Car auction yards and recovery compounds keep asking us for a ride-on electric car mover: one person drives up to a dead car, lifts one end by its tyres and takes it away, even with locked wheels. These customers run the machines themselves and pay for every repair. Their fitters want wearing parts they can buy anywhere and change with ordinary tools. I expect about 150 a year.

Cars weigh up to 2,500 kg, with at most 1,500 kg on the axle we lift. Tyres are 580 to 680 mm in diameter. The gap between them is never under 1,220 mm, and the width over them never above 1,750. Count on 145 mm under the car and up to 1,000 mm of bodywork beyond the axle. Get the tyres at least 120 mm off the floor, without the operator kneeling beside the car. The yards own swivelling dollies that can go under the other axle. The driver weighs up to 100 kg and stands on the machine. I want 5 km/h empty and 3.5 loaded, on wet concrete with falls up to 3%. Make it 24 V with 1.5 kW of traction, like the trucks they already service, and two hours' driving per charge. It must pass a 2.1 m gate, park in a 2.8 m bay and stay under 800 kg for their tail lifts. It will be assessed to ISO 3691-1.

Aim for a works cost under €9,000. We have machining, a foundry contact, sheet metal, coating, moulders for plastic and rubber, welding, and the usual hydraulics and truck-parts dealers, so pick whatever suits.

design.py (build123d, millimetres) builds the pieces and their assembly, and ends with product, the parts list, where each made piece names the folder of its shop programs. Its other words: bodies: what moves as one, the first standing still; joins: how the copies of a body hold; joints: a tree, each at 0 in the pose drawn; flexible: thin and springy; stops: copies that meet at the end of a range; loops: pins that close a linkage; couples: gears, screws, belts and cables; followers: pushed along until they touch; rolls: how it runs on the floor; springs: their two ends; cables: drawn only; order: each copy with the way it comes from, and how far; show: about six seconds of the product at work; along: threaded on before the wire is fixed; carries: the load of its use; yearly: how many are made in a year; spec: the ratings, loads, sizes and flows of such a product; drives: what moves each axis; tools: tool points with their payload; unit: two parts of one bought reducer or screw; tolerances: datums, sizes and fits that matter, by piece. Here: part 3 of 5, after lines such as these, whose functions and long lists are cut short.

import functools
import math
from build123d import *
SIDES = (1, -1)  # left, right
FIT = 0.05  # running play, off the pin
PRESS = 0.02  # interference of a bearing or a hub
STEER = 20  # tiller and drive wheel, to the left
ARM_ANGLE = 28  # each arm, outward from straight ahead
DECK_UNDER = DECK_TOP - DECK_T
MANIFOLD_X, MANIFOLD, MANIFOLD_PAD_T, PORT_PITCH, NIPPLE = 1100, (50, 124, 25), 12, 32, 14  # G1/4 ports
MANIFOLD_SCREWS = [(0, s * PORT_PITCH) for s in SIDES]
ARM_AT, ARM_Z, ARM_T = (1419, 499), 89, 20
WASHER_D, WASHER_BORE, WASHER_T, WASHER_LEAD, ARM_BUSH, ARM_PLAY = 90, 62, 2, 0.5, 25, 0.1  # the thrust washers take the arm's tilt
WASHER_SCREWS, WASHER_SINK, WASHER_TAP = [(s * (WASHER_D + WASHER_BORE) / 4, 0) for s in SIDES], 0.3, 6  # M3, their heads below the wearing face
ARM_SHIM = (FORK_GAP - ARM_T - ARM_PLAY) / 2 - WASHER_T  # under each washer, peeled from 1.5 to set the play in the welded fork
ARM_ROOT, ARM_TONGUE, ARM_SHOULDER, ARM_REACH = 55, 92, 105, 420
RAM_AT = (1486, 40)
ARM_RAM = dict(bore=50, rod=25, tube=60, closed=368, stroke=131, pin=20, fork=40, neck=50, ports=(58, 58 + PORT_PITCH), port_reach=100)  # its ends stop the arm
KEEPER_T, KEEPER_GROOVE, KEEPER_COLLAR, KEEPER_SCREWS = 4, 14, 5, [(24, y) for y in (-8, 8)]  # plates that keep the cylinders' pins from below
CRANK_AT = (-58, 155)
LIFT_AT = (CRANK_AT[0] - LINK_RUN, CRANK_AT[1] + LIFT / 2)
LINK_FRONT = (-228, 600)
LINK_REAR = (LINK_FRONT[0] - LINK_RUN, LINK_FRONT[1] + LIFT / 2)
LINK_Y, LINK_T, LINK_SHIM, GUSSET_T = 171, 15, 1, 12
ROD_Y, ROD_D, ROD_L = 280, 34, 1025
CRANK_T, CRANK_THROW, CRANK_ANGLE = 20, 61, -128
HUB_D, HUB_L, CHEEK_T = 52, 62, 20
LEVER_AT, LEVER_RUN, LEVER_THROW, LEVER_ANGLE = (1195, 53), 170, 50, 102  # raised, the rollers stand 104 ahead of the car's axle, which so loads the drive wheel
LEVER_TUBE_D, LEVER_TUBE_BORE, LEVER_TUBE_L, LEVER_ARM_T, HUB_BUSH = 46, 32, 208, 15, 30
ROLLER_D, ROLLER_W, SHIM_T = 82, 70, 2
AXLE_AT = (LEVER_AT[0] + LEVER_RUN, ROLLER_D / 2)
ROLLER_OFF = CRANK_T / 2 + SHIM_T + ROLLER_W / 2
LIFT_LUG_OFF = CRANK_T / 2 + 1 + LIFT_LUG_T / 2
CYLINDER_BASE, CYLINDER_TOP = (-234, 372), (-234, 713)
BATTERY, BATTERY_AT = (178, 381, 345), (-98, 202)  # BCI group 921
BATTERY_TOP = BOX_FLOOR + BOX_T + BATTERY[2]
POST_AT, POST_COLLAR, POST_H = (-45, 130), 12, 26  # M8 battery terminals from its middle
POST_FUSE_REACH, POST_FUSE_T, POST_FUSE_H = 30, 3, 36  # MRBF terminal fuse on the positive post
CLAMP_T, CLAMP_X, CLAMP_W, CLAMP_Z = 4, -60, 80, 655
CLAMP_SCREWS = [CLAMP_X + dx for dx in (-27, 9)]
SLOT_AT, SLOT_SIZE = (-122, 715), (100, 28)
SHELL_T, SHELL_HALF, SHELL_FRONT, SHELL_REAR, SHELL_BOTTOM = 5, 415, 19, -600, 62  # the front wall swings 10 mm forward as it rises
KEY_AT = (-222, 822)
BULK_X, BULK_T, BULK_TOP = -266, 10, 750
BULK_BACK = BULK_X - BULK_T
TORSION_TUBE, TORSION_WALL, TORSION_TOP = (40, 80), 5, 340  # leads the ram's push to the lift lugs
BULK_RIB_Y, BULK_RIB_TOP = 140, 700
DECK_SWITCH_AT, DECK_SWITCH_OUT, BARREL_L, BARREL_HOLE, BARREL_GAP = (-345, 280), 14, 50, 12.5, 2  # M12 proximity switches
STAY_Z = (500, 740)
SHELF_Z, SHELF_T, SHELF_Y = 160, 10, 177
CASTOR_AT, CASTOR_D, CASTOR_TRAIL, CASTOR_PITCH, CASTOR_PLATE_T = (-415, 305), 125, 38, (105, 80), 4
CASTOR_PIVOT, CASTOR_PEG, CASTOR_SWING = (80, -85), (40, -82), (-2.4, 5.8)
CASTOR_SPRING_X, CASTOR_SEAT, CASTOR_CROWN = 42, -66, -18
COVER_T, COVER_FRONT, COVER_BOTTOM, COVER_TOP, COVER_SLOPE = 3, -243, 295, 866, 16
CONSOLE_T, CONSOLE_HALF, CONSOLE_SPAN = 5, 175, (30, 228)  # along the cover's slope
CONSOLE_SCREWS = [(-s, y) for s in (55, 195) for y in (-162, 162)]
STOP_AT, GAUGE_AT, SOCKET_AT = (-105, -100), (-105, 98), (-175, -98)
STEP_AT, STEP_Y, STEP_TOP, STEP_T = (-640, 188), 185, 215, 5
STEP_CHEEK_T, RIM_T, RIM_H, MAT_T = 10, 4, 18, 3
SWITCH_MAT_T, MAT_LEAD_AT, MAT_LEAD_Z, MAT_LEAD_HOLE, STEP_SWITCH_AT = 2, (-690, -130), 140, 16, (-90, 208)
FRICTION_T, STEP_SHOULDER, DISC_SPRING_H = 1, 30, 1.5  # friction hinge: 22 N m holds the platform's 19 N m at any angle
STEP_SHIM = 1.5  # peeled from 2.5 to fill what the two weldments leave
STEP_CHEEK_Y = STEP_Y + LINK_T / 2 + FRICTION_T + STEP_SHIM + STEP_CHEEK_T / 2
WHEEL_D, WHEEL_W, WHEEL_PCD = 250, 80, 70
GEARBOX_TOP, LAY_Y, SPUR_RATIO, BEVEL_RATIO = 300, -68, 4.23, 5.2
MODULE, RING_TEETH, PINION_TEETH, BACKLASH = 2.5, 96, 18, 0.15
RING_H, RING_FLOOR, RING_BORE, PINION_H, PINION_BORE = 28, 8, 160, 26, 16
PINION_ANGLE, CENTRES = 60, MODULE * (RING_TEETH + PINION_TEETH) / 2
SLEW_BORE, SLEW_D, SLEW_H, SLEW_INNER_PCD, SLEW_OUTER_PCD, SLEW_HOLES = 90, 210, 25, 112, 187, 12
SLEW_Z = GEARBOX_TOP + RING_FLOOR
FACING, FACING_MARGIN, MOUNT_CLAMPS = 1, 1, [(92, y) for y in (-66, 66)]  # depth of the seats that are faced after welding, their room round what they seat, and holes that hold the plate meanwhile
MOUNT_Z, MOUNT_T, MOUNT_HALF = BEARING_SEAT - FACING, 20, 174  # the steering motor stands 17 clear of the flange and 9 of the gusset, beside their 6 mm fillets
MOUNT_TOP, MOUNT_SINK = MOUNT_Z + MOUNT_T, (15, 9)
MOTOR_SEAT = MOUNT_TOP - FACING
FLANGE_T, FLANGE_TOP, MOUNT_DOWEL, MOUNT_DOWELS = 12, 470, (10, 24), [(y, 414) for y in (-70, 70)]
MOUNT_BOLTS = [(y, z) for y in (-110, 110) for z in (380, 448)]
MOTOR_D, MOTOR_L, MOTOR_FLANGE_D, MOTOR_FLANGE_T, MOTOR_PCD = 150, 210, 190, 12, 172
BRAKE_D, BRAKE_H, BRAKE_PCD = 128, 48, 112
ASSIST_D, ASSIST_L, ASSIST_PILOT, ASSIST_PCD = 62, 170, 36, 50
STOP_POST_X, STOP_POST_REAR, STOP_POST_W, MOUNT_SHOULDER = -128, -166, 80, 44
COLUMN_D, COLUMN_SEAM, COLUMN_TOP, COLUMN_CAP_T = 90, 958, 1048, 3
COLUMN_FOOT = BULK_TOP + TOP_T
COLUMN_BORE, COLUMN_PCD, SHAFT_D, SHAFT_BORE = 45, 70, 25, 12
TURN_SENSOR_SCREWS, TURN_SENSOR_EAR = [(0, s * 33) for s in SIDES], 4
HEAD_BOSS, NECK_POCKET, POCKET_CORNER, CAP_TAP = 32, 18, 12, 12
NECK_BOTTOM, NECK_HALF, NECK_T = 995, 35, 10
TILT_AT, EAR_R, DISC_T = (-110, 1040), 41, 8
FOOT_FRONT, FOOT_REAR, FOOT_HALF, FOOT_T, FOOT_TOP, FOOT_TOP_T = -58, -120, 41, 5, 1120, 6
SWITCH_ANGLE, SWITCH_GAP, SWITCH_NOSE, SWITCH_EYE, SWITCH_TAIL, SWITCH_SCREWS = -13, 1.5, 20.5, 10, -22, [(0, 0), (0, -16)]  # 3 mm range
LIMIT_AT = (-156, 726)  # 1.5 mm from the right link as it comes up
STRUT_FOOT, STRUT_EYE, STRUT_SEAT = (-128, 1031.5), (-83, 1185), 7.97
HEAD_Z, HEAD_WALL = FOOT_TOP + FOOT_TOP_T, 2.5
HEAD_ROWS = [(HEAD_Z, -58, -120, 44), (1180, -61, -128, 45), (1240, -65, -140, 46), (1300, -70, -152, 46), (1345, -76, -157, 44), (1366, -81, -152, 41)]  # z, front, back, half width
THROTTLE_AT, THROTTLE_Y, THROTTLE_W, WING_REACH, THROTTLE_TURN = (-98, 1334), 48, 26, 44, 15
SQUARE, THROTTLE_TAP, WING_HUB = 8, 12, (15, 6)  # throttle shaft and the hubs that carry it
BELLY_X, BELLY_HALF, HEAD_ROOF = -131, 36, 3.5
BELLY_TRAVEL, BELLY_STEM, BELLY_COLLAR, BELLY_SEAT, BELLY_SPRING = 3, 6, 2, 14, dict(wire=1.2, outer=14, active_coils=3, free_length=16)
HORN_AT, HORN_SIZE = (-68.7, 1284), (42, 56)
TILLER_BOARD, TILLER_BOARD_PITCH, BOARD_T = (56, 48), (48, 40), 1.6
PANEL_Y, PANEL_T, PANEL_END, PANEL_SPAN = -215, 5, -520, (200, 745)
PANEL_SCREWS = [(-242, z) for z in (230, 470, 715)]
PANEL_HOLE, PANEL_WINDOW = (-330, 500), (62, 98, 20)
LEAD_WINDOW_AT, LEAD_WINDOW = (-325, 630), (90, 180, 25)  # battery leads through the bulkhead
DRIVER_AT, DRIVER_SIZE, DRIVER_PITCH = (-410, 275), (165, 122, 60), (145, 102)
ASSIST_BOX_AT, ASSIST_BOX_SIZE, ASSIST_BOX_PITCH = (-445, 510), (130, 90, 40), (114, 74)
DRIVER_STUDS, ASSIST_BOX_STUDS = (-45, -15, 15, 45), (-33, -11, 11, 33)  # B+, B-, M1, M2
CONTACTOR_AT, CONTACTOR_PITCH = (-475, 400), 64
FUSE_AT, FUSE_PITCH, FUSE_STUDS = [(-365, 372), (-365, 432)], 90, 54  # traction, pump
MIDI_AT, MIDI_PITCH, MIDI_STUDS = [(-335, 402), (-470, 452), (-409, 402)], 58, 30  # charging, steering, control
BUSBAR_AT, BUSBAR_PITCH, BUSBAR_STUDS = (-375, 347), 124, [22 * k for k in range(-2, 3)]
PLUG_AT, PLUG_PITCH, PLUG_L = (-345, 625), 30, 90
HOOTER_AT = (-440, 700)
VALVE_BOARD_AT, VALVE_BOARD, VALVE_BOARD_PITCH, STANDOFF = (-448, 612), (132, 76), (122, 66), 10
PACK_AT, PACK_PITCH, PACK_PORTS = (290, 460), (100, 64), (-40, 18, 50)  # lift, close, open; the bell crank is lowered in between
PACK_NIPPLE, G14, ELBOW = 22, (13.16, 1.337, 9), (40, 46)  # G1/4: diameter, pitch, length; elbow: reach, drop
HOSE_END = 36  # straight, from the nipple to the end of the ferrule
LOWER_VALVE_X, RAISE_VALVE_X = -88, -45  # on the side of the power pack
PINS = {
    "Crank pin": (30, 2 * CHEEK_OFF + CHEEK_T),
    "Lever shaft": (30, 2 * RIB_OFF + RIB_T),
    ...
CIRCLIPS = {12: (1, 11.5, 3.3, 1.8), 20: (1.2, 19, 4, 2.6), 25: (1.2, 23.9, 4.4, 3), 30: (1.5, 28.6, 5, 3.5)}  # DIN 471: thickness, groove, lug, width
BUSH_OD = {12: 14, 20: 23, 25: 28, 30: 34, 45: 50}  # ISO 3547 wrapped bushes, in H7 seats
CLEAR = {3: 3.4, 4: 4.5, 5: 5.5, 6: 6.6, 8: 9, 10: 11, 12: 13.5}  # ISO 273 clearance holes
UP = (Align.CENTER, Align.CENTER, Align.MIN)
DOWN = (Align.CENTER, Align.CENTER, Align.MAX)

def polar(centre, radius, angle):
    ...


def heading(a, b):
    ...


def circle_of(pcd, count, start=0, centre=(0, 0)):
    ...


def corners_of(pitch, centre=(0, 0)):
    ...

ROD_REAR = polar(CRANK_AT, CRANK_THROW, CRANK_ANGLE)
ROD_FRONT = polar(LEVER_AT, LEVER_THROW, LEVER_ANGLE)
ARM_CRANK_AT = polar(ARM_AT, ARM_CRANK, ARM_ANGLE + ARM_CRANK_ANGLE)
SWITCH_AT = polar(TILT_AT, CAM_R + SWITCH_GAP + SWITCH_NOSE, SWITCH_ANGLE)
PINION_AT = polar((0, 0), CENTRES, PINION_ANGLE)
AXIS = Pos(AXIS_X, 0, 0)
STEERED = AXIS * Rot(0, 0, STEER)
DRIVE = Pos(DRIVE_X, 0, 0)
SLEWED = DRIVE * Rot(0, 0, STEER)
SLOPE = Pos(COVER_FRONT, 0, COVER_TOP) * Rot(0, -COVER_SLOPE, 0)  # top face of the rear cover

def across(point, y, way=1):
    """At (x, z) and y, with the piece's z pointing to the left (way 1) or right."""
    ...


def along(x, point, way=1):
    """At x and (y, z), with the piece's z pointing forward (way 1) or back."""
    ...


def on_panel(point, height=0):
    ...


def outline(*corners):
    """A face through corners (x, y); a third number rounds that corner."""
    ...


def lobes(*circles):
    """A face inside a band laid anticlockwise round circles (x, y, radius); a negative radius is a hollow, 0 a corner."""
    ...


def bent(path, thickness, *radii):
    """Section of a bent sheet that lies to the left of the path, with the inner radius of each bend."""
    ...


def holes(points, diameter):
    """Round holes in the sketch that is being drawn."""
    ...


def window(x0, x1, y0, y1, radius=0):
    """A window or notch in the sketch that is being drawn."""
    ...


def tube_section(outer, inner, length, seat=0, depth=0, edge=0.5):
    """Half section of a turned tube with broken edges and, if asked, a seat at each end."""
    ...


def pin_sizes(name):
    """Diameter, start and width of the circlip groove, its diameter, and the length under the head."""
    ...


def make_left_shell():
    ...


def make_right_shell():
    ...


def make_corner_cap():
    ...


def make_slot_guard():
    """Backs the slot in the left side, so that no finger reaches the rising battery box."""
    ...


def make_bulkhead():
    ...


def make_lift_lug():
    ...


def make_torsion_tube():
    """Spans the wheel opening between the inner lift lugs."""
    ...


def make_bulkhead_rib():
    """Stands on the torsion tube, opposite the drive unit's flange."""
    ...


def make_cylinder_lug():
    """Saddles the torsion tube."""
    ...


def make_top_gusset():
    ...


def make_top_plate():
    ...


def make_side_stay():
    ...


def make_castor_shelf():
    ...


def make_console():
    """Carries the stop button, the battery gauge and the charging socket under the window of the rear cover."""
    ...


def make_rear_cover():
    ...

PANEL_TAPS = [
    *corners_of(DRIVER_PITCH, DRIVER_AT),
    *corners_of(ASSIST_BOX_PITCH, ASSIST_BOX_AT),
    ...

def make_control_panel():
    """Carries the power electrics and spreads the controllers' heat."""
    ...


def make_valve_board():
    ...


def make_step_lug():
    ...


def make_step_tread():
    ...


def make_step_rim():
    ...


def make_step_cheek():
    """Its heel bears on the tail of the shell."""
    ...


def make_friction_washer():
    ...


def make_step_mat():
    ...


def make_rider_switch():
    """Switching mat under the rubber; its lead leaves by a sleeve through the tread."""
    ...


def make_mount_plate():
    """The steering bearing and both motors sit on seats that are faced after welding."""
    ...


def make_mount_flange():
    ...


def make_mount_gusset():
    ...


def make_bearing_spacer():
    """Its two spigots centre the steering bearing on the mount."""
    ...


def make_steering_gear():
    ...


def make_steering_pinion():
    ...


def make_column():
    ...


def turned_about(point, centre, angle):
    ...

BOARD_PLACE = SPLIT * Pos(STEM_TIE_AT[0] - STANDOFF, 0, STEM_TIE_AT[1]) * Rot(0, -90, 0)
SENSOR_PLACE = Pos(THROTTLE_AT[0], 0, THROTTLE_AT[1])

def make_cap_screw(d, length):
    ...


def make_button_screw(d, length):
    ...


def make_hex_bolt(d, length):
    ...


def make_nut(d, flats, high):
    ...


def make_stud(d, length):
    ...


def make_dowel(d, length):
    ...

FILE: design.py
def make_ring(bore, outer, high, align=UP):
    """Washer, shim, bush or insert."""
    with BuildPart() as ring:
        Cylinder(outer / 2, high, align=align)
        Hole(bore / 2)
    return ring.part


def make_bush(bore, length):
    with BuildPart() as bush:
        with BuildSketch(Plane.XZ):
            add(tube_section(BUSH_OD[bore], bore, length, edge=0.3))
        revolve(axis=Axis.Z)
    return bush.part


def make_circlip(d):
    thickness, groove, lug, width = CIRCLIPS[d]
    with BuildPart() as clip:
        with BuildSketch():
            with Locations((0, 0.2 * width)):
                Circle(groove / 2 + 0.8 * width)
            Rectangle(12, groove / 2 + lug, align=(Align.CENTER, Align.MAX))
            Circle(groove / 2 + lug, mode=Mode.INTERSECT)
            holes([(0, 0)], groove)
            window(-2, 2, -d, 0)
        extrude(amount=thickness)
    return clip.part


def make_bearing_ring(bore, outer, width, inner):
    """One ring of a sealed ball bearing; the outer one carries the balls and seals."""
    seam = round(bore + 0.32 * (outer - bore), 1)
    return make_ring(bore, seam, width) if inner else make_ring(seam + 0.2, outer, width)


def make_key(width, high, length):
    with BuildPart() as key:
        with BuildSketch():
            SlotOverall(length, width)
        extrude(amount=high)
    return key.part


def make_standoff():
    with BuildPart() as standoff:
        with BuildSketch():
            RegularPolygon(2.75, 6, major_radius=False)
        extrude(amount=STANDOFF)
        Cylinder(1.5, 5, align=DOWN)
        with Locations((0, 0, STANDOFF)):
            Hole(1.5, 7)
    return standoff.part


def make_shoulder_screw(d, length):
    head, high, thread, run, key = {8: (13, 5.5, 6, 9, 4), 20: (30, 14, 16, 22, 10)}[d]  # ISO 7379
    with BuildPart() as screw:
        Cylinder(head / 2, high, align=UP)
        Cylinder(d / 2 - 0.02, length, align=DOWN)
        Cylinder(thread / 2, length + run, align=DOWN)
        with BuildSketch(Plane.XY.offset(high)):
            RegularPolygon(key / 2, 6, major_radius=False)
        extrude(amount=-0.6 * high, mode=Mode.SUBTRACT)
    return screw.part


def make_disc_spring():
    """As fitted, pressed down from 2.15 mm."""
    with BuildPart() as disc:
        with BuildSketch(Plane.XZ):
            add(outline((31.5 / 2, 0), (31.5 / 2, 1.25), (16.3 / 2, DISC_SPRING_H), (16.3 / 2, DISC_SPRING_H - 1.25)))
        revolve(axis=Axis.Z)
    return disc.part


def make_grommet(width, height, radius, plate):
    """Lines a window of these sizes in a plate that lies on z = 0."""
    rim = lambda more: outline(*[(i * (width / 2 + more), j * (height / 2 + more), radius + more) for i, j in ((1, 1), (-1, 1), (-1, -1), (1, -1))])
    with BuildPart() as grommet:
        extrude(rim(0), amount=plate)
        extrude(rim(3), amount=-2)
        extrude(Pos(0, 0, plate) * rim(3), amount=2)
        extrude(rim(-2), amount=plate + 2, both=True, mode=Mode.SUBTRACT)
    return grommet.part


def make_cable_gland():
    """M16 x 1.5; its hexagon bears on z = 0."""
    with BuildPart() as gland:
        with BuildSketch():
            RegularPolygon(9.5, 6, major_radius=False)
        extrude(amount=5)
        Cylinder(9, 20, align=UP)
        fillet(gland.edges().group_by(Axis.Z)[-1], 4)
        Cylinder(MAT_LEAD_HOLE / 2, 15, align=DOWN)
        Hole(2.5)
    return gland.part




def ram_fork(ram, x, way):
    """Fork at x whose pin lies along z and whose neck points along way."""
    with BuildPart() as fork:
        with BuildSketch():
            with Locations((x, 0)):
                Circle(ram["pin"])
            with Locations((x + way * ram["neck"] / 2, 0)):
                Rectangle(ram["neck"], 1.6 * ram["pin"])
            holes([(x, 0)], ram["pin"])
            if ram is ARM_RAM:
                holes([(x + way * run, y) for run, y in KEEPER_SCREWS], 6)
        extrude(amount=ram["fork"] / 2, both=True)
        with Locations((x, 0, 0)):
            Box(2 * ram["neck"] - 10, 3 * ram["pin"], ARM_T + 1, mode=Mode.SUBTRACT)
    return fork.part


def make_ram_barrel(ram):
    """Hydraulic cylinder along x from its rear pin. An arm's cylinder carries its lock valve, from which a steel pipe runs to the rod's end."""
    start, end, r = ram["neck"], ram["closed"] - ram["neck"] - 6, ram["tube"] / 2
    with BuildPart() as barrel:
        with Locations(along(start, (0, 0))):
            Cylinder(r, end - start, align=UP)
        chamfer(barrel.edges().filter_by(GeomType.CIRCLE), 2)
        if ram is ARM_RAM:
            with Locations((sum(ram["ports"]) / 2, 0, 0)):
                Box(PORT_PITCH + 24, r + 15, 2 * r + 2, align=(Align.CENTER, Align.MIN, Align.CENTER))
            with Locations(*[across((x, 0), 0) for x in ram["ports"]]):
                Cylinder(8, ram["port_reach"] - G14[2] - 3, align=UP)
                Cylinder(G14[0] / 2, ram["port_reach"], align=UP)
            with Locations(along(start + 2, polar((0, 0), r + 3, 45))):
                Cylinder(4, end - start - 18, align=UP)
        else:
            with BuildSketch():
                with Locations(*[(x, 0) for x in ram["ports"]]):
                    RegularPolygon(9.5, 6, major_radius=False)
            extrude(amount=ram["port_reach"])
        with Locations(along(start + 6, (0, 0))):
            Cylinder(ram["bore"] / 2, end - start - 22, align=UP, mode=Mode.SUBTRACT)
            Cylinder(ram["rod"] / 2 + FIT, end, align=UP, mode=Mode.SUBTRACT)
        add(ram_fork(ram, 0, 1))
    return barrel.part


def make_ram_rod(ram):
    """Piston, rod and fork, drawn closed."""
    with BuildPart() as rod:
        with Locations(along(ram["neck"] + 6, (0, 0))):
            Cylinder(ram["bore"] / 2 - FIT, ram["closed"] - 2 * ram["neck"] - 28 - ram["stroke"], align=UP)
            Cylinder(ram["rod"] / 2, ram["closed"] - 2 * ram["neck"] - 4, align=UP)
        add(ram_fork(ram, ram["closed"], -1))
    return rod.part


def make_manifold():
    """Hangs under z = 0; each inlet behind feeds a left and a right outlet in front."""
    with BuildPart() as block:
        Box(*MANIFOLD, align=DOWN)
        for way, ports in ((-1, (-0.5, 0.5)), (1, (-1.5, -0.5, 0.5, 1.5))):
            with Locations(*[along(way * MANIFOLD[0] / 2, (k * PORT_PITCH, -MANIFOLD[2] / 2), way) for k in ports]):
                Cylinder(8, NIPPLE, align=UP)
        with Locations(*MANIFOLD_SCREWS):
            Hole(CLEAR[6] / 2)
    return block.part


def make_hose_elbow():
    """Its swivel nut seats on a nipple's end at z = 0; the hose leaves along +x."""
    reach, drop = ELBOW
    with BuildPart() as elbow:
        with BuildLine(Plane.XZ):
            FilletPolyline((0, 0), (0, reach), (drop - 4, reach), radius=14)
        with BuildSketch():
            Circle(5)
        sweep()
        with BuildSketch(Plane.XY.offset(-G14[2])):
            RegularPolygon(9.5, 6, major_radius=False)
        extrude(amount=G14[2] + 5)
        Cylinder(G14[0] / 2, G14[2], align=DOWN, mode=Mode.SUBTRACT)
        with Locations(along(drop, (0, reach))):  # ferrule
            Cylinder(8, 28, align=DOWN)
    return elbow.part


def make_hose_end():
    """Its swivel nut seats on a nipple's end at z = 0; the hose leaves along +z."""
    with BuildPart() as end:
        with BuildSketch(Plane.XY.offset(-G14[2])):
            RegularPolygon(9.5, 6, major_radius=False)
        extrude(amount=G14[2] + 5)
        Cylinder(G14[0] / 2, G14[2], align=DOWN, mode=Mode.SUBTRACT)
        Cylinder(5, HOSE_END, align=UP)
        with Locations((0, 0, HOSE_END)):  # ferrule
            Cylinder(8, 28, align=DOWN)
    return end.part


def make_power_pack():
    """Its foot bears on x = 0: valve block, motor above, tank below."""
    with BuildPart() as pack:
        Box(150, 130, 90, align=(Align.MAX, Align.CENTER, Align.CENTER))
        with Locations((-88, 0, 45)):
            Cylinder(57, 175, align=UP)
        fillet(pack.edges().group_by(Axis.Z)[-1], 12)
        with BuildSketch(Plane.XY.offset(-45)):
            with Locations((-88, 0)):
                RectangleRounded(150, 140, 25)
        extrude(amount=-225)
        with Locations(*[(-173, s * 26, 0) for s in SIDES]):  # arm valves with their coils
            Box(46, 46, 70)
            Cylinder(19, 80 + 2 * 48, align=(Align.CENTER, Align.CENTER, Align.CENTER))
        with Locations(*[across((x, 0), 65) for x in (LOWER_VALVE_X, RAISE_VALVE_X)]):
            Cylinder(17, 38, align=UP)
        with Locations((-88, -74, 150)):  # pump contactor
            Box(50, 40, 60)
        with Locations(*[along(-63, (-76, 150 + s * 15)) for s in SIDES]):
            Cylinder(4, 16, align=UP)
        with Locations(*[along(0, (y, 0)) for y in PACK_PORTS]):
            Cylinder(G14[0] / 2, PACK_NIPPLE, align=UP)
        with Locations(*[along(0, p) for p in corners_of(PACK_PITCH)]):
            Hole(4, 20)
    return pack.part


def make_battery():
    with BuildPart() as battery:
        Box(*BATTERY, align=UP)
        fillet(battery.edges().filter_by(Axis.Z), 10)
        chamfer(battery.edges().group_by(Axis.Z)[0], 5)
        with Locations(*[(POST_AT[0], s * POST_AT[1], BATTERY[2]) for s in SIDES]):
            Cylinder(12, POST_COLLAR, align=UP)
            Cylinder(4, POST_H, align=UP)
        with Locations(*[(15, 50 * k - 125, BATTERY[2]) for k in range(6)]):  # vent caps
            Cylinder(15, 12, align=UP)
    return battery.part


def make_battery_fuse():
    """Its bar lies on the post's collar at z = 0; the fuse sits round an insulated stud, which takes the lead."""
    with BuildPart() as fuse:
        with BuildSketch():
            add(lobes((0, 0, 11), (0, POST_FUSE_REACH, 11)))
            holes([(0, 0)], CLEAR[8])
        extrude(amount=POST_FUSE_T)
        with Locations((0, POST_FUSE_REACH)):
            Box(22, 22, POST_FUSE_H / 2, align=UP)
            Cylinder(4, POST_FUSE_H, align=UP)
    return fuse.part


def make_roller_core():
    with BuildPart() as core:
        with BuildSketch(Plane.XZ):
            add(tube_section(60, 41, ROLLER_W, 47 - PRESS, 14))  # seats of two 6204 bearings
        revolve(axis=Axis.Z)
    return core.part


def make_tread(outer, inner, width):
    with BuildPart() as tread:
        Cylinder(outer / 2, width)
        fillet(tread.edges().filter_by(GeomType.CIRCLE), 4)
        Hole(inner / 2)
    return tread.part


def make_wheel_centre():
    with BuildPart() as centre:
        with BuildSketch(Plane.XZ):
            add(outline((20, -10), (96, -10, 6), (96, -WHEEL_W / 2), (105, -WHEEL_W / 2), (105, WHEEL_W / 2), (96, WHEEL_W / 2), (96, 4, 6), (20, 4)))
        revolve(axis=Axis.Z)
        with PolarLocations(WHEEL_PCD / 2, 6):
            Hole(CLEAR[10] / 2)
    return centre.part

def make_gearbox_case():
    axle = (0, WHEEL_D / 2)
    with BuildPart() as case:
        with BuildSketch(Plane.XY.offset(GEARBOX_TOP)):
            add(lobes((0, 0, SLEW_D / 2), (0, LAY_Y, 66)))
        extrude(amount=-44)
        with Locations((0, 0, GEARBOX_TOP)):
            Cylinder((RING_BORE - FIT) / 2, 5, align=UP)
        with BuildSketch(Plane.XZ.offset(46)):
            add(lobes((*axle, 80), (55, GEARBOX_TOP - 40, 0), (-55, GEARBOX_TOP - 40, 0)))
        extrude(amount=62)
        with Locations(across(axle, -46)):
            Cylinder(42, 18, align=UP)
        with BuildSketch(Plane.XZ):  # post that stops the steering
            add(outline((-90, GEARBOX_TOP - 44), (-90, GEARBOX_TOP - 3), (STOP_POST_X, GEARBOX_TOP - 3), (STOP_POST_X, MOTOR_SEAT - 5), (STOP_POST_REAR, MOTOR_SEAT - 5), (STOP_POST_REAR, GEARBOX_TOP - 20), (STOP_POST_REAR + 24, GEARBOX_TOP - 44)))
        extrude(amount=STOP_POST_W / 2, both=True)
        with Locations((0, LAY_Y, 260)):
            Cylinder(57, 20, align=UP, mode=Mode.SUBTRACT)
            Cylinder(15 + FIT, 90, align=DOWN, mode=Mode.SUBTRACT)
        with Locations((0, 0, 260)):
            Cylinder(15 + FIT, 50, align=UP, mode=Mode.SUBTRACT)
        with Locations(across(axle, -98)):
            Cylinder(68, 46, align=UP, mode=Mode.SUBTRACT)
            Cylinder(20 + FIT, 80, align=UP, mode=Mode.SUBTRACT)
        with Locations(*[(*p, GEARBOX_TOP) for p in circle_of(SLEW_OUTER_PCD, SLEW_HOLES)]):
            Hole(4, 18)
    return case.part


def make_gearbox_input():
    with BuildPart() as pinion:
        with Locations((0, 0, 260.5)):
            Cylinder(12.8, 20, align=UP)
        with Locations((0, 0, 280.5)):
            Cylinder(15, 44, align=UP)
        with Locations((0, 0, 294)):
            Box(14, 14, 40, align=UP, mode=Mode.SUBTRACT)
    return pinion.part


def make_gearbox_layshaft():
    with BuildPart() as shaft:
        with Locations((0, LAY_Y, 260.5)):
            Cylinder(54.7, 19, align=UP)
            Cylinder(15, 88, align=DOWN)
    return shaft.part


def make_gearbox_output():
    """Along z, which points to the left of the wheel."""
    with BuildPart() as shaft:
        with BuildSketch(Plane.XZ):
            add(outline((0, -97.5), (66, -97.5), (66, -83.5), (44, -83.5), (40, -90), (20, -90), (20, -27.5), (47.5, -27.5), (47.5, -10), (20 - FIT, -10), (20 - FIT, 2), (0, 2)))
        revolve(axis=Axis.Z)
        with Locations(*[(*p, -10) for p in circle_of(WHEEL_PCD, 6)]):
            Hole(5, 17.5)
    return shaft.part


MOTOR_STUDS = [Rot(0, 0, -64) * along(MOTOR_D / 2 - 2, (0, z)) for z in (128, 158)]


def make_motor_stator():
    with BuildPart() as stator:
        Cylinder(MOTOR_FLANGE_D / 2, MOTOR_FLANGE_T, align=UP)
        Cylinder(MOTOR_D / 2, MOTOR_L, align=UP)
        Cylinder((SLEW_BORE - FIT) / 2, 4, align=DOWN)
        with Locations(*MOTOR_STUDS):
            Cylinder(10, 10, align=UP)
            Cylinder(4, 24, align=UP)
        with Locations((0, 0, 20)):
            Cylinder(51, MOTOR_L - 42, align=UP, mode=Mode.SUBTRACT)
        Hole(10 + FIT)
        with PolarLocations(MOTOR_PCD / 2, 4, 45):
            Hole(CLEAR[8] / 2)
        with Locations(*[(*p, MOTOR_L) for p in circle_of(BRAKE_PCD, 3, 90)]):
            Hole(3, 16)
    return stator.part


def make_motor_rotor():
    with BuildPart() as rotor:
        with BuildSketch(Plane.XZ):  # shaft, armature, commutator
            add(outline((0, -30), (10, -30), (10, 20.5), (16, 20.5), (16, 30), (50, 30), (50, 145), (30, 150), (30, 180), (16, 180), (16, MOTOR_L - 22.5), (10, MOTOR_L - 22.5), (10, MOTOR_L + 24), (0, MOTOR_L + 24)))
        revolve(axis=Axis.Z)
        with Locations((0, 0, -30)):  # splined end
            Box(14, 14, 33, align=DOWN)
        with Locations((0, 9.5, MOTOR_L + 2)):  # key for the brake
            Box(6, 6, 18, align=UP)
    return rotor.part


def make_brake_body():
    with BuildPart() as body:
        with Locations((0, 0, 9.2)):
            Cylinder(BRAKE_D / 2, BRAKE_H - 9.2, align=UP)
        chamfer(body.edges().group_by(Axis.Z)[-1], 1.2)
        with PolarLocations(BRAKE_PCD / 2, 3, 90):
            Cylinder(5, 10, align=UP)
            Hole(3.2)
        Hole(17.5)
    return body.part


def make_brake_disc():
    with BuildPart() as disc:
        with BuildSketch():
            Circle(50)
        extrude(amount=8.9)
        Cylinder(17, 20, align=UP)
        Hole(10)
        Box(6, 12.8, 20, align=(Align.CENTER, Align.MIN, Align.MIN), mode=Mode.SUBTRACT)
    return disc.part


def make_slew_ring(inner):
    """One ring of the crossed roller bearing; the rollers are drawn as a ridge on the inner ring."""
    track, ridge, middle = 73.75, 7, SLEW_H / 2
    with BuildPart() as ring:
        with BuildSketch(Plane.XZ):
            edge, seam = (SLEW_BORE / 2, track - 0.1) if inner else (SLEW_D / 2, track + 0.1)
            add(outline((edge, 0), (seam, 0), (seam, middle - ridge), (seam + ridge, middle), (seam, middle + ridge), (seam, SLEW_H), (edge, SLEW_H)))
        revolve(axis=Axis.Z)
        with Locations(*[(*p, SLEW_H) for p in circle_of(SLEW_INNER_PCD if inner else SLEW_OUTER_PCD, SLEW_HOLES)]):
            Hole(4) if inner else CounterBoreHole(4.5, 7, 8.6)
    return ring.part


def make_assist_case():
    with BuildPart() as case:
        Cylinder(ASSIST_D / 2, ASSIST_L - 25, align=UP)
        Cylinder(22, ASSIST_L, align=UP)  # encoder
        Cylinder((ASSIST_PILOT - FIT) / 2, MOUNT_T + 4, align=DOWN)
        with Locations((0, 0, 10)):
            Hole(11 + FIT, 40)
        with Locations(*[Pos(*p) * Rot(180, 0, 0) for p in circle_of(ASSIST_PCD, 4, 45)]):
            Cylinder(2.5, 14, align=DOWN, mode=Mode.SUBTRACT)
    return case.part


def make_assist_shaft():
    """From the pinion's underside up, with its key."""
    with BuildPart() as shaft:
        with Locations((0, 0, 0.5)):
            Cylinder((PINION_BORE - 0.02) / 2, PINION_H, align=UP)
        with Locations((0, 0, PINION_H)):
            Cylinder(11, MOTOR_SEAT - GEARBOX_TOP - RING_H + 9.5, align=UP)
        with Locations((PINION_BORE / 2 - 0.5, 0, PINION_H / 2)):
            Box(5, 4.98, 20)
        Cylinder(3, 18, align=UP, mode=Mode.SUBTRACT)
    return shaft.part


def make_castor_plate():
    with BuildPart() as plate:
        with BuildSketch():
            RectangleRounded(135, 110, 12)
            holes(corners_of(CASTOR_PITCH), CLEAR[8])
        extrude(amount=-CASTOR_PLATE_T)
        with Locations((0, 0, -CASTOR_PLATE_T)):
            Cone(27, 23, 4, align=DOWN)
        Cylinder(6, 2 - CASTOR_CROWN, align=DOWN)
        with Locations((0, 0, CASTOR_CROWN - 0.2)):
            Cylinder(9, 3, align=DOWN)
    return plate.part


CASTOR_AXLE = (-CASTOR_TRAIL, CASTOR_D / 2 - SHELF_Z)


def make_castor_fork():
    """The slots in its legs end the swing of the arm."""
    with BuildPart() as fork:
        with BuildSketch(Plane.YZ):
            add(bent([(30, -120), (30, CASTOR_CROWN + 4), (-30, CASTOR_CROWN + 4), (-30, -120)], 4, 4, 4))
        extrude(amount=100, both=True)
        with BuildSketch(Plane.XZ):
            add(lobes((*CASTOR_PEG, 13), (*CASTOR_PIVOT, 11), (60, -10, 0), (-30, -10, 0), (-30, -26, 0)))
            ends = [turned_about(CASTOR_PEG, CASTOR_PIVOT, -angle) for angle in CASTOR_SWING]
            add(lobes(*[(*end, 4.05) for end in ends]), mode=Mode.SUBTRACT)
        extrude(amount=31, both=True, mode=Mode.INTERSECT)
        with Locations((0, 0, CASTOR_CROWN + 3)):
            Cone(29, 27, 6.8, align=UP)
        Cylinder(6.1, 40, mode=Mode.SUBTRACT)
        with Locations(across(CASTOR_PIVOT, 0)):
            Cylinder(6, 64)
    return fork.part


def make_castor_arm():
    with BuildPart() as arm:
        with BuildSketch(Plane.XZ):
            add(lobes((*CASTOR_AXLE, 13), (*CASTOR_PIVOT, 11), (CASTOR_SPRING_X + 18, CASTOR_SEAT, 0), (CASTOR_SPRING_X - 16, CASTOR_SEAT, 0)))
            holes([CASTOR_PIVOT], 12.1)
        extrude(amount=25.8, both=True)
        with Locations(across(CASTOR_PEG, 0)):
            Cylinder(4, 60)
        Box(300, 44, 300, mode=Mode.SUBTRACT)
        with Locations((CASTOR_SPRING_X, 0, CASTOR_SEAT)):  # seat and spigot of the spring
            Box(30, 46, 8, align=DOWN)
            Cylinder(7, 6, align=UP)
        with Locations(across(CASTOR_AXLE, 0)):
            Cylinder(5, 66)
        for s in SIDES:
            with BuildSketch(Plane(across(CASTOR_AXLE, s * 25, s))):
                RegularPolygon(8, 6, major_radius=False)
            extrude(amount=6.5)
    return arm.part


def make_castor_hub():
    with BuildPart() as hub:
        with BuildSketch(Plane.XZ):
            half = [(5.1, 21.8), (12, 21.8), (14, 8), (40, 8), (43, 18), (48, 18)]
            add(outline(*half, *[(r, -z) for r, z in half[::-1]]))
        revolve(axis=Axis.Z)
    return hub.part


def make_strut_tube():
    """Gas spring along x from the tube's eye, whose pin lies along z."""
    with BuildPart() as tube:
        with BuildSketch():
            add(lobes((0, 0, 7.5), (17, -5, 0), (17, 5, 0)))
            holes([(0, 0)], 8.1)
        extrude(amount=3, both=True)
        with Locations(along(16, (0, 0))):
            Cylinder(9, 80, align=UP)
        with Locations(along(22, (0, 0))):
            Cylinder(4.1, 80, align=UP, mode=Mode.SUBTRACT)
    return tube.part


def make_strut_rod():
    """From the rod's eye back along -x."""
    with BuildPart() as rod:
        with BuildSketch():
            add(lobes((0, 0, 7), (-15, 4, 0), (-15, -4, 0)))
            holes([(0, 0)], 8.1)
        extrude(amount=3, both=True)
        with Locations(along(-14, (0, 0), -1)):
            Cylinder(4, 86, align=UP)
    return rod.part


def make_controller(size, pitch, studs):
    """Base plate and case, with a row of power studs and a signal plug on top."""
    with BuildPart() as unit:
        with BuildSketch():
            RectangleRounded(*size[:2], 6)
            holes(corners_of(pitch), CLEAR[5])
        extrude(amount=6)
        with BuildSketch():
            RectangleRounded(pitch[0] - 16, size[1] - 6, 8)
        extrude(amount=size[2] - 14)
        with Locations(*[(x, size[1] / 2 - 20, size[2] - 14) for x in studs]):
            Cylinder(8, 5, align=UP)
            Cylinder(3, 14, align=UP)
        with Locations((0, 20 - size[1] / 2, size[2] - 14)):
            Box(64, 14, 14, align=UP)
    return unit.part


def make_contactor():
    with BuildPart() as contactor:
        with BuildSketch():
            RectangleRounded(30, CONTACTOR_PITCH + 14, 5)
            holes([(0, s * CONTACTOR_PITCH / 2) for s in SIDES], CLEAR[5])
        extrude(amount=6)
        Cylinder(22, 40, align=UP)
        with Locations((0, 0, 40)):
            Box(56, 40, 18, align=UP)
            with GridLocations(32, 0, 2, 1):
                Cylinder(4, 32, align=UP)
    return contactor.part


def make_fuse_holder(pitch, width, studs, d):
    """Held by two screws at that pitch; the fuse lies between two studs of diameter d."""
    with BuildPart() as holder:
        with BuildSketch():
            RectangleRounded(pitch + 14, width, 5)
            holes([(s * pitch / 2, 0) for s in SIDES], CLEAR[5])
        extrude(amount=6)
        Box(pitch - 16, width - 4, 18, align=UP)
        Box(studs - 3 * d, width - 8, 28, align=UP)
        with GridLocations(studs, 0, 2, 1):
            Cylinder(d / 2, 34, align=UP)
    return holder.part


def make_busbar():
    with BuildPart() as bar:
        with BuildSketch():
            RectangleRounded(BUSBAR_PITCH + 14, 18, 5)
            holes([(s * BUSBAR_PITCH / 2, 0) for s in SIDES], CLEAR[5])
        extrude(amount=6)
        Box(BUSBAR_PITCH - 16, 16, 16, align=UP)
        with Locations(*[(x, 0) for x in BUSBAR_STUDS]):
            Cylinder(3, 34, align=UP)
    return bar.part


def make_battery_plug():
    with BuildPart() as plug:
        Box(55, PLUG_L, 26, align=UP)
        fillet(plug.edges().filter_by(Axis.Y), 4)
        with Locations(*[(s * PLUG_PITCH / 2, 0, 26) for s in SIDES]):
            CounterBoreHole(CLEAR[5] / 2, 5.5, 20)
    return plug.part


def make_hooter():
    with BuildPart() as hooter:
        with BuildSketch():
            SlotOverall(104, 18)
            holes([(s * 44, 0) for s in SIDES], CLEAR[5])
        extrude(amount=6)
        Cylinder(34, 30, align=UP)
        fillet(hooter.edges().group_by(Axis.Z)[-1], 8)
    return hooter.part


def make_proximity_switch():
    """Its back bears on z = 0; its nose looks along +y, twice its range clear of that plate."""
    with BuildPart() as switch:
        with Locations((0, SWITCH_TAIL, 0)):
            Box(12, 28, SWITCH_EYE + 5, align=(Align.CENTER, Align.MIN, Align.MIN))
        with Locations(across((0, SWITCH_EYE), 0)):
            Cylinder(4, SWITCH_NOSE, align=UP)
        with Locations(*SWITCH_SCREWS):
            Hole(1.5)
    return switch.part


def make_tiller_sensor():
    """Hangs under z = 0, round the magnet ring on the steering shaft."""
    with BuildPart() as sensor:
        with BuildSketch():
            SlotOverall(80, 14, rotation=90)
            holes(TURN_SENSOR_SCREWS, CLEAR[5])
        extrude(amount=-TURN_SENSOR_EAR)
        Cylinder(26, 18, align=DOWN)
        CounterBoreHole(16, 21, 4)
    return sensor.part


def make_shaft_nut():
    with BuildPart() as nut:
        with BuildSketch():
            Circle(19)
            holes([(0, 0)], SHAFT_D)
            with PolarLocations(19, 4):
                Rectangle(4, 5, mode=Mode.SUBTRACT)
        extrude(amount=10)
        with BuildSketch():  # it bears on the inner ring only
            Circle(20)
            holes([(0, 0)], HEAD_BOSS)
        extrude(amount=1, mode=Mode.SUBTRACT)
    return nut.part


def make_stop_switch():
    """Battery disconnect under the console, whose face is z = 0; its two studs point to -y."""
    with BuildPart() as switch:
        with Locations((0, 0, -CONSOLE_T)):
            Box(48, 60, 40, align=DOWN)
            Cylinder(11, CONSOLE_T + 8, align=UP)
        with Locations(*[across((s * 13, -28), -30, -1) for s in SIDES]):
            Cylinder(4, 18, align=UP)
        with Locations((0, 0, 8)):
            Hole(4, 14)
    return switch.part


def make_stop_button():
    """The mushroom, screwed into the disconnect's plunger."""
    with BuildPart() as head:
        Cylinder(4, 12, align=DOWN)
        Cylinder(9, 14, align=UP)
        with Locations((0, 0, 12)):
            Cylinder(20, 19, align=UP)
        fillet(head.edges().group_by(Axis.Z)[-1], 9)
    return head.part


def make_key_switch():
    """For a 22 mm hole, its collar on z = 0."""
    with BuildPart() as head:
        Cylinder(11, 44, align=DOWN)
        Cylinder(15, 4, align=UP)
        chamfer(head.edges().group_by(Axis.Z)[-1], 2)
        with Locations((0, 0, 4)):
            Box(2, 10, 6, mode=Mode.SUBTRACT)
    return head.part


def make_gauge():
    with BuildPart() as gauge:
        Cylinder(29, 5, align=UP)
        fillet(gauge.edges().group_by(Axis.Z)[-1], 2)
        Cylinder(26, 40, align=DOWN)
        with Locations((0, 0, 5)):
            Box(12, 36, 2, mode=Mode.SUBTRACT)
    return gauge.part


def make_charging_socket():
    """For a 30 mm hole, its collar on z = 0, its cap shut."""
    with BuildPart() as socket:
        Cylinder(15, 30, align=DOWN)
        Cylinder(20, 3, align=UP)
        Cylinder(17, 11, align=UP)
        fillet(socket.edges().group_by(Axis.Z)[-1], 3)
    return socket.part


def catches(width, panel):
    """The two wedges by which a switch snaps into its cut-out."""
    with BuildPart() as wedges:
        with BuildSketch(Plane.YZ):
            add(outline((width / 2 + 0.7, -panel - 0.05), (width / 2 - 0.5, -panel - 8), (0.5 - width / 2, -panel - 8), (-width / 2 - 0.7, -panel - 0.05)))
        extrude(amount=3, both=True)
    return wedges.part


def make_horn_button():
    with BuildPart() as button:
        with BuildSketch(Plane.XY.offset(-3)):
            RectangleRounded(*HORN_SIZE, 5)
        extrude(amount=6)
        fillet(button.edges().group_by(Axis.Z)[-1], 2)
        Box(20, 30, 20, align=DOWN)
        add(catches(30, 7))
    return button.part


def make_rocker():
    with BuildPart() as rocker:
        Box(32, 13, 17, align=DOWN)
        add(catches(13, HEAD_WALL))
        with BuildSketch(Plane.XY.offset(0.2)):
            SlotOverall(40, 17)
        extrude(amount=2)
        with BuildSketch(Plane.XZ):
            add(outline((-15, -1), (15, -1), (15, 7, 2), (0, 4.5), (-15, 7, 2)))
        extrude(amount=5.5, both=True)
    return rocker.part


def make_belly_switch():
    with BuildPart() as switch:
        Cylinder(10, BELLY_COLLAR, align=UP)
        Cylinder(8, 24, align=DOWN)
        with Locations((0, 0, -4)):
            Cylinder(6, BELLY_TRAVEL + 4, align=DOWN, mode=Mode.SUBTRACT)
        Cylinder(BELLY_STEM / 2 + 0.1, 10, mode=Mode.SUBTRACT)
    return switch.part


def make_belly_plunger():
    with BuildPart() as plunger:
        with Locations((0, 0, -4)):
            Cylinder(5.9, 4, align=DOWN)
            Cylinder(BELLY_STEM / 2, BELLY_SEAT + 4, align=UP)
        fillet(plunger.edges().group_by(Axis.Z)[-1], 2)
    return plunger.part


def sensor_cam(play):
    """The throttle sensor's rotor, or with play the room in which its finger swings between two stops."""
    with BuildPart() as cam:
        with BuildSketch(Plane.XZ):
            Circle(8 + play)
            add(outline((0, 0), *[polar((0, 0), 11 + 5 * play, -90 + k * (10 + THROTTLE_TURN * bool(play)) / 2) for k in (-2, -1, 0, 1, 2)]))
        extrude(amount=8 + play, both=True)
        with Locations(Rot(90, 0, 0)):
            Cylinder(7 + play, 24)
    return cam.part


def make_throttle_sensor():
    with BuildPart() as case:
        Box(26, 24, 28)
        with Locations((11.5, 0, 0)):
            Box(3, 44, 12)
        with Locations(*[along(13, (s * 18, 0)) for s in SIDES]):
            Hole(1.6, 3)
        add(sensor_cam(0.1), mode=Mode.SUBTRACT)
    return case.part


def make_throttle_rotor():
    with BuildPart() as rotor:
        add(sensor_cam(0))
        Box(SQUARE + 0.1, 30, SQUARE + 0.1, mode=Mode.SUBTRACT)
    return rotor.part


# ---------------------------------------------------------------- places


def each(piece, *places):
    return [place * piece for place in places]


def beside_each(y, *offsets):
    """Places left and right of the middle, and at each offset from there."""
    return [Pos(0, s * (y + offset), 0) for s in SIDES for offset in offsets or (0,)]


def turned_over(x, y, z):
    """At that point on the left, and upside down on the right."""
    return [Pos(x, y, z), Pos(x, -y, z) * Rot(180, 0, 0)]


def through(point, y, length):
    """For a tube or bush of that length whose middle lies at y, left and right."""
    return [across(point, s * (y - length / 2), s) for s in SIDES]


def both_ends(places, length):
    """Into each end of the tubes of that length."""
    return [end for place in places for end in (place, place * Pos(0, 0, length) * Rot(180, 0, 0))]


def pinned(name, point, y, head=1):
    """A pin across at y, left and right, with its head outboard (1) or inboard."""
    return [across(point, s * (y + head * PINS[name][1] / 2), s * head) for s in SIDES]


def clipped(*names):
    """The circlips of these pins."""
    return [place * Pos(0, 0, 0.05 - sum(pin_sizes(name)[1:3])) for name in names for place in PIN_PLACES[name]]


def on(places, points, z=0, way=1):
    """Screws at these points of each place, their heads on the side of way."""
    return [place * Pos(*point, z) * Rot(90 - 90 * way, 0, 0) for place in places for point in points]


def aimed(start, end, y=0):
    """At start, x pointing to end (both in x and z), z to the left."""
    return across(start, y) * Rot(0, 0, -heading(start, end))


LINK_SIDE = LINK_Y + GUSSET_T / 2 + LINK_SHIM + LINK_T / 2
ROD_SPAN = math.dist(ROD_REAR, ROD_FRONT)
ROD_LINES = [aimed(ROD_REAR, ROD_FRONT, s * ROD_Y) * Rot(90, 0, 0) for s in SIDES]
ROD_ENDS = [end for line in ROD_LINES for end in (line, line * Pos(ROD_SPAN, 0, 0) * Rot(0, 0, 180))]
HUBS = through(CRANK_AT, ROD_Y, HUB_L)
LEVER_TUBES = through(LEVER_AT, ROD_Y, LEVER_TUBE_L)
ROLLERS = [across(AXLE_AT, s * (ROD_Y + k * ROLLER_OFF - ROLLER_W / 2), s) for s in SIDES for k in SIDES]
ROLLER_ENDS = both_ends(ROLLERS, ROLLER_W)
LIFT_RAM_PLACE = aimed(CYLINDER_BASE, CYLINDER_TOP)
PIVOTS = turned_over(*ARM_AT, ARM_Z)
ARMS = [pivot * Rot(0, 0, ARM_ANGLE) for pivot in PIVOTS]
ARM_FACES = [arm * Rot(turn, 0, 0) * Pos(0, 0, ARM_T / 2) for arm in ARMS for turn in (0, 180)]
WASHER_SEATS = on(ARM_FACES, WASHER_SCREWS, ARM_SHIM + WASHER_T - WASHER_SINK)
SPINDLES = [arm * Rot(0, 90, 0) for arm in ARMS]
SLEEVES = [spindle * Pos(0, 0, ARM_SHOULDER + 0.5) for spindle in SPINDLES]
RAMS = [place * Rot(0, 0, heading(RAM_AT, ARM_CRANK_AT)) for place in turned_over(*RAM_AT, ARM_Z)]
RAM_OUT = math.dist(RAM_AT, ARM_CRANK_AT) - ARM_RAM["closed"]
FORKS = [Pos(at[0], s * at[1], ARM_Z - ARM_RAM["fork"] / 2) * Rot(0, 0, s * heading(at, to)) for at, to in ((RAM_AT, ARM_CRANK_AT), (ARM_CRANK_AT, RAM_AT)) for s in SIDES]
RAM_PORTS = [across((x, 0), ARM_RAM["port_reach"]) for x in ARM_RAM["ports"]]
HOSE_ENDS = [ram * port for ram in RAMS for port in RAM_PORTS]
MANIFOLD_PLACE = Pos(MANIFOLD_X, 0, DECK_UNDER - MANIFOLD_PAD_T)
ELBOWS = [along(BULK_BACK + PACK_NIPPLE, (PACK_AT[0] + y, PACK_AT[1])) * Rot(0, 0, turn) for y, turn in zip(PACK_PORTS, (-90, 0, 0))]
CLAMPS = [Pos(CLAMP_X, s * CRANK_T / 2, BATTERY_TOP) * Rot(0, 0, 90 - 90 * s) for s in SIDES]
POSTS = [Pos(BATTERY_AT[0] + POST_AT[0], 0, BATTERY_TOP + POST_COLLAR) * place for place in beside_each(BATTERY_AT[1], -POST_AT[1], POST_AT[1])]
PLUS_POST = POSTS[-1]
CLAMP_SEATS = [clamp * across((x - CLAMP_X, CLAMP_Z - BATTERY_TOP), CLAMP_T) for clamp in CLAMPS for x in CLAMP_SCREWS]
CASTORS = [Pos(CASTOR_AT[0], s * CASTOR_AT[1], SHELF_Z) for s in SIDES]
CASTOR_WHEELS = [castor * across(CASTOR_AXLE, 0) for castor in CASTORS]
STEP_HEADS = [across(STEP_AT, s * (STEP_CHEEK_Y + STEP_CHEEK_T / 2), s) for s in SIDES]
STEP_STACKS = [across(STEP_AT, s * (STEP_Y - LINK_T / 2), -s) for s in SIDES]  # inward from each lug
STOP_PLACE, GAUGE_PLACE, SOCKET_PLACE = (SLOPE * Pos(*at, -COVER_T) for at in (STOP_AT, GAUGE_AT, SOCKET_AT))
KEY_PLACE = across(KEY_AT, SHELL_HALF)
LIMIT_PLACE = along(BULK_X, LIMIT_AT) * Rot(0, 0, 180)
SWITCH_PLACE = STEERED * across(SWITCH_AT, NECK_T - NECK_HALF) * Rot(0, 0, 90 - SWITCH_ANGLE)
STEP_SWITCH_OUT = SHELL_REAR - STEP_AT[0] - (STEP_TOP - STEP_AT[1]) - BARREL_GAP
BARRELS = [along(BULK_X, DECK_SWITCH_AT), along(SHELL_REAR, STEP_SWITCH_AT, -1)]
BARREL_NUTS = BARRELS + [place * Pos(0, 0, -wall) * Rot(180, 0, 0) for place, wall in zip(BARRELS, (BULK_T, SHELL_T))]
GLAND = along(SHELL_REAR, (MAT_LEAD_AT[1], MAT_LEAD_Z), -1)
WHEEL = SLEWED * across((0, WHEEL_D / 2), 0)
MOTOR = DRIVE * Pos(0, 0, MOTOR_SEAT)
BRAKE = MOTOR * Pos(0, 0, MOTOR_L)
ASSIST = DRIVE * Pos(*PINION_AT, MOTOR_SEAT)
PINION_TURN = PINION_ANGLE + 180 + 180 / PINION_TEETH + (PINION_ANGLE - STEER) * RING_TEETH / PINION_TEETH
PINION = DRIVE * Pos(*PINION_AT, GEARBOX_TOP + RING_H - PINION_H) * Rot(0, 0, PINION_TURN)
COLUMN = AXIS * Pos(0, 0, COLUMN_FOOT)
TURN_SENSOR = AXIS * Pos(0, 0, BULK_TOP)
COLUMN_ENDS = both_ends([COLUMN], COLUMN_SEAM - COLUMN_FOOT)
NECK_Y = NECK_HALF - NECK_T / 2
STRUT = STEERED * aimed(STRUT_FOOT, STRUT_EYE)
THROTTLE = STEERED * SENSOR_PLACE
THROTTLE_ENDS = [THROTTLE * across((0, 0), s * (THROTTLE_Y + THROTTLE_W), s) for s in SIDES]
BELLY = STEERED * Pos(BELLY_X, 0, HEAD_ROWS[-1][0])
PIN_PLACES = {
    "Crank pin": pinned("Crank pin", CRANK_AT, ROD_Y),
    "Lever shaft": pinned("Lever shaft", LEVER_AT, ROD_Y, -1),
    "Arm pin": [Pos(ARM_AT[0], s * ARM_AT[1], DECK_UNDER) for s in SIDES],
    "Lift pin": pinned("Lift pin", LIFT_AT, ROD_Y, -1) + [across(at, PINS["Lift pin"][1] / 2) for at in (CYLINDER_BASE, CYLINDER_TOP)],
    "Clevis pin": pinned("Clevis pin", ROD_REAR, ROD_Y) + pinned("Clevis pin", ROD_FRONT, ROD_Y),
    "Roller axle": pinned("Roller axle", AXLE_AT, ROD_Y),
    "Link pin": [p for at in (LINK_REAR, LINK_FRONT) for p in pinned("Link pin", at, LINK_Y + (LINK_T + LINK_SHIM) / 2, -1)],
    "Tiller pin": [STEERED * across(TILT_AT, FOOT_HALF + DISC_T)],
}

if __name__ == "__main__":
    assembly = Compound(children=[
        make_left_shell(),  # Left shell-1
        make_right_shell(),  # Right shell-1
        make_bulkhead(),  # Bulkhead-1
        *each(make_lift_lug(), *beside_each(ROD_Y, -LIFT_LUG_OFF, LIFT_LUG_OFF)),  # Lift lug
        Pos(BULK_X + TORSION_TUBE[0] / 2, 0, TORSION_TOP - TORSION_TUBE[1] / 2) * make_torsion_tube(),  # Torsion tube-1
        *each(make_bulkhead_rib(), *beside_each(BULK_RIB_Y)),  # Bulkhead rib
        make_cylinder_lug(),  # Cylinder lug-1
        *each(make_top_gusset(), *beside_each(LINK_Y)),  # Top gusset
        make_top_plate(),  # Top plate-1
        *each(make_side_stay(), *[place for z in STAY_Z for place in turned_over(0, 0, z)]),  # Side stay
        *each(make_castor_shelf(), *turned_over(0, 0, SHELF_Z + SHELF_T / 2)),  # Castor shelf
        make_console(),  # Console-1
        *each(make_step_lug(), *beside_each(STEP_Y)),  # Step lug
        make_corner_cap(),  # Corner cap-1
        across(SLOT_AT, SHELL_HALF - SHELL_T, -1) * make_slot_guard(),  # Slot guard-1
        make_rear_cover(),  # Rear cover-1
        *each(make_ring(5.3, 15, 1), *on([SLOPE], CONSOLE_SCREWS)),  # Cover washer
        *each(make_button_screw(5, 10), *on([SLOPE], CONSOLE_SCREWS, 1)),  # Cover screw
        STOP_PLACE * make_stop_switch(),  # Stop switch-1
        STOP_PLACE * Pos(0, 0, 8) * make_stop_button(),  # Stop button-1
        KEY_PLACE * make_key_switch(),  # Key switch-1
        *each(make_ring(22, 29, 6, DOWN), STOP_PLACE * Rot(180, 0, 0), KEY_PLACE * Pos(0, 0, -SHELL_T)),  # Panel nut
        GAUGE_PLACE * make_gauge(),  # Battery gauge-1
        GAUGE_PLACE * Pos(0, 0, -CONSOLE_T) * make_ring(52, 60, 8, DOWN),  # Gauge nut-1
        SOCKET_PLACE * make_charging_socket(),  # Charging socket-1
        SOCKET_PLACE * Pos(0, 0, -CONSOLE_T) * make_ring(30, 38, 6, DOWN),  # Socket nut-1
        *each(make_castor_plate(), *CASTORS),  # Castor plate
        *each(make_castor_fork(), *CASTORS),  # Castor fork
        *each(make_castor_arm(), *CASTORS),  # Castor arm
        *each(make_ring(16, 26, CASTOR_CROWN - CASTOR_SEAT), *on(CASTORS, [(CASTOR_SPRING_X, 0)], CASTOR_SEAT)),  # Castor spring
        *each(make_castor_hub(), *CASTOR_WHEELS),  # Castor hub
        *each(make_tread(CASTOR_D, 96, 37), *CASTOR_WHEELS),  # Castor tyre
        *each(make_cap_screw(8, 16), *on(CASTORS, corners_of(CASTOR_PITCH), -CASTOR_PLATE_T, -1)),  # Castor screw with thread lock
        Pos(BULK_BACK, *PACK_AT) * make_power_pack(),  # Power pack-1
        *each(make_cap_screw(8, 25), *[along(BULK_X, p) for p in corners_of(PACK_PITCH, PACK_AT)]),  # Pack screw
        *each(make_hose_elbow(), *ELBOWS),  # Hose elbow
        LIMIT_PLACE * make_proximity_switch(),  # Lift limit switch-1
        *each(make_button_screw(3, 16), *on([LIMIT_PLACE, SWITCH_PLACE], SWITCH_SCREWS, -NECK_T, -1)),  # Switch screw
        BARRELS[0] * Pos(0, 0, DECK_SWITCH_OUT) * make_stud(12, BARREL_L),  # Deck switch-1
        BARRELS[1] * Pos(0, 0, STEP_SWITCH_OUT) * make_stud(12, BARREL_L),  # Platform switch-1
        *each(make_nut(12, 17, 4), *BARREL_NUTS),  # Switch nut
        GLAND * make_cable_gland(),  # Cable gland-1
        GLAND * Pos(0, 0, -SHELL_T) * Rot(180, 0, 0) * make_nut(MAT_LEAD_HOLE, 22, 5),  # Gland nut-1
        make_control_panel(),  # Control panel-1
        on_panel(PANEL_HOLE, -PANEL_T) * make_grommet(*PANEL_WINDOW, PANEL_T),  # Panel edge guard-1
        along(BULK_BACK, LEAD_WINDOW_AT) * Rot(0, 0, 90) * make_grommet(*LEAD_WINDOW, BULK_T),  # Bulkhead edge guard-1
        *each(make_cap_screw(5, 16), *[along(BULK_X, p) for p in PANEL_SCREWS]),  # Panel screw
        on_panel(DRIVER_AT) * make_controller(DRIVER_SIZE, DRIVER_PITCH, DRIVER_STUDS),  # Traction controller-1
        on_panel(ASSIST_BOX_AT) * make_controller(ASSIST_BOX_SIZE, ASSIST_BOX_PITCH, ASSIST_BOX_STUDS),  # Steering controller-1
        on_panel(CONTACTOR_AT) * make_contactor(),  # Main contactor-1
        *each(make_fuse_holder(FUSE_PITCH, 28, FUSE_STUDS, 8), *map(on_panel, FUSE_AT)),  # Fuse holder
        *each(make_fuse_holder(MIDI_PITCH, 18, MIDI_STUDS, 5), *map(on_panel, MIDI_AT[:2])),  # Small fuse holder
        on_panel(MIDI_AT[2]) * make_fuse_holder(MIDI_PITCH, 18, MIDI_STUDS, 4),  # Control fuse holder-1
        on_panel(BUSBAR_AT) * make_busbar(),  # Negative busbar-1
        on_panel(PLUG_AT) * make_battery_plug(),  # Battery plug-1
        on_panel(HOOTER_AT) * make_hooter(),  # Hooter-1
        *each(make_cap_screw(5, 12), *[on_panel(p, 6) for p in PANEL_TAPS]),  # Unit screw

        *each(make_standoff(), *on([on_panel(VALVE_BOARD_AT)], corners_of(VALVE_BOARD_PITCH)), *on([STEERED * BOARD_PLACE], corners_of(TILLER_BOARD_PITCH), -STANDOFF)),  # Standoff
        on_panel(VALVE_BOARD_AT, STANDOFF) * make_valve_board(),  # Valve board-1
        *each(make_button_screw(3, 6), *on([on_panel(VALVE_BOARD_AT)], corners_of(VALVE_BOARD_PITCH), STANDOFF + BOARD_T), *on([STEERED * BOARD_PLACE], corners_of(TILLER_BOARD_PITCH), BOARD_T)),  # Board screw
        make_step_tread(),  # Step tread-1
        make_step_rim(),  # Step rim-1
        *each(make_step_cheek(), *beside_each(STEP_CHEEK_Y)),  # Step cheek
        Pos(0, 0, STEP_TOP) * make_rider_switch(),  # Rider switch-1
        Pos(0, 0, STEP_TOP + SWITCH_MAT_T) * make_step_mat(),  # Step mat-1
        *each(make_shoulder_screw(20, STEP_SHOULDER), *STEP_HEADS),  # Step screw
        *each(make_friction_washer(), *STEP_STACKS, *on(STEP_STACKS, [(0, 0)], -LINK_T - FRICTION_T)),  # Friction washer
        *each(make_ring(20.5, 37, STEP_SHIM), *on(STEP_STACKS, [(0, 0)], -LINK_T - FRICTION_T - STEP_SHIM)),  # Step shim
        *each(make_ring(21, 37, 3), *on(STEP_STACKS, [(0, 0)], FRICTION_T)),  # Step washer
        *each(make_disc_spring(), *on(STEP_STACKS, [(0, 0)], FRICTION_T + 3)),  # Disc spring
        *each(make_nut(16, 24, 8), *[place for z in (3, 11) for place in on(STEP_STACKS, [(0, 0)], FRICTION_T + DISC_SPRING_H + z)]),  # Step nut
        DRIVE * make_mount_plate(),  # Mount plate-1
        DRIVE * make_mount_flange(),  # Mount flange-1
        *each(make_mount_gusset(), *[DRIVE * place for place in beside_each(MOUNT_HALF - 6)]),  # Mount gusset
        *each(make_dowel(*MOUNT_DOWEL), *[along(BULK_BACK - FLANGE_T, p) for p in MOUNT_DOWELS]),  # Mount dowel
        *each(make_ring(13, 24, 2.5), *[along(BULK_X, p) for p in MOUNT_BOLTS]),  # Mount washer
        *each(make_hex_bolt(12, 25), *[along(BULK_X + 2.5, p) for p in MOUNT_BOLTS]),  # Mount bolt
        DRIVE * Pos(0, 0, SLEW_Z + SLEW_H) * make_bearing_spacer(),  # Bearing spacer-1
        DRIVE * Pos(0, 0, SLEW_Z) * make_slew_ring(True),  # Steering bearing inner-1
        SLEWED * Pos(0, 0, SLEW_Z) * make_slew_ring(False),  # Steering bearing outer-1
        *each(make_cap_screw(8, 35), *on([DRIVE], circle_of(SLEW_INNER_PCD, SLEW_HOLES), MOTOR_SEAT - MOUNT_SINK[1])),  # Inner ring screw
        *each(make_cap_screw(8, 40), *on([SLEWED], circle_of(SLEW_OUTER_PCD, SLEW_HOLES), SLEW_Z + SLEW_H - 8.6)),  # Outer ring screw
        SLEWED * Pos(0, 0, GEARBOX_TOP) * make_steering_gear(),  # Steering gear-1
        SLEWED * make_gearbox_case(),  # Gearbox case-1
        DRIVE * make_gearbox_input(),  # Gearbox input-1
        SLEWED * make_gearbox_layshaft(),  # Gearbox layshaft-1
        WHEEL * make_gearbox_output(),  # Gearbox output-1
        WHEEL * make_wheel_centre(),  # Drive wheel centre-1
        WHEEL * make_tread(WHEEL_D, 210, WHEEL_W),  # Drive tyre-1
        *each(make_cap_screw(10, 30), *on([WHEEL], circle_of(WHEEL_PCD, 6), 4)),  # Wheel screw
        MOTOR * make_motor_stator(),  # Traction stator-1
        MOTOR * make_motor_rotor(),  # Traction rotor-1
        *each(make_cap_screw(8, 25), *on([MOTOR], circle_of(MOTOR_PCD, 4, 45), MOTOR_FLANGE_T)),  # Motor screw
        BRAKE * make_brake_body(),  # Brake body-1
        BRAKE * Pos(0, 0, 0.15) * make_brake_disc(),  # Brake disc-1
        *each(make_cap_screw(6, 60), *on([BRAKE], circle_of(BRAKE_PCD, 3, 90), BRAKE_H)),  # Brake screw
        ASSIST * make_assist_case(),  # Steering motor case-1
        PINION * make_assist_shaft(),  # Steering motor shaft-1
        *each(make_cap_screw(5, 30), *on([ASSIST], circle_of(ASSIST_PCD, 4, 45), FACING - MOUNT_T, -1)),  # Steering motor screw
        PINION * make_steering_pinion(),  # Steering pinion-1
        PINION * Pos(0, 0, -2) * make_ring(6.4, 24, 2),  # Pinion washer-1
        PINION * Pos(0, 0, -2) * Rot(180, 0, 0) * make_cap_screw(6, 16),  # Pinion screw with thread lock-1
        COLUMN * make_column(),  # Column-1
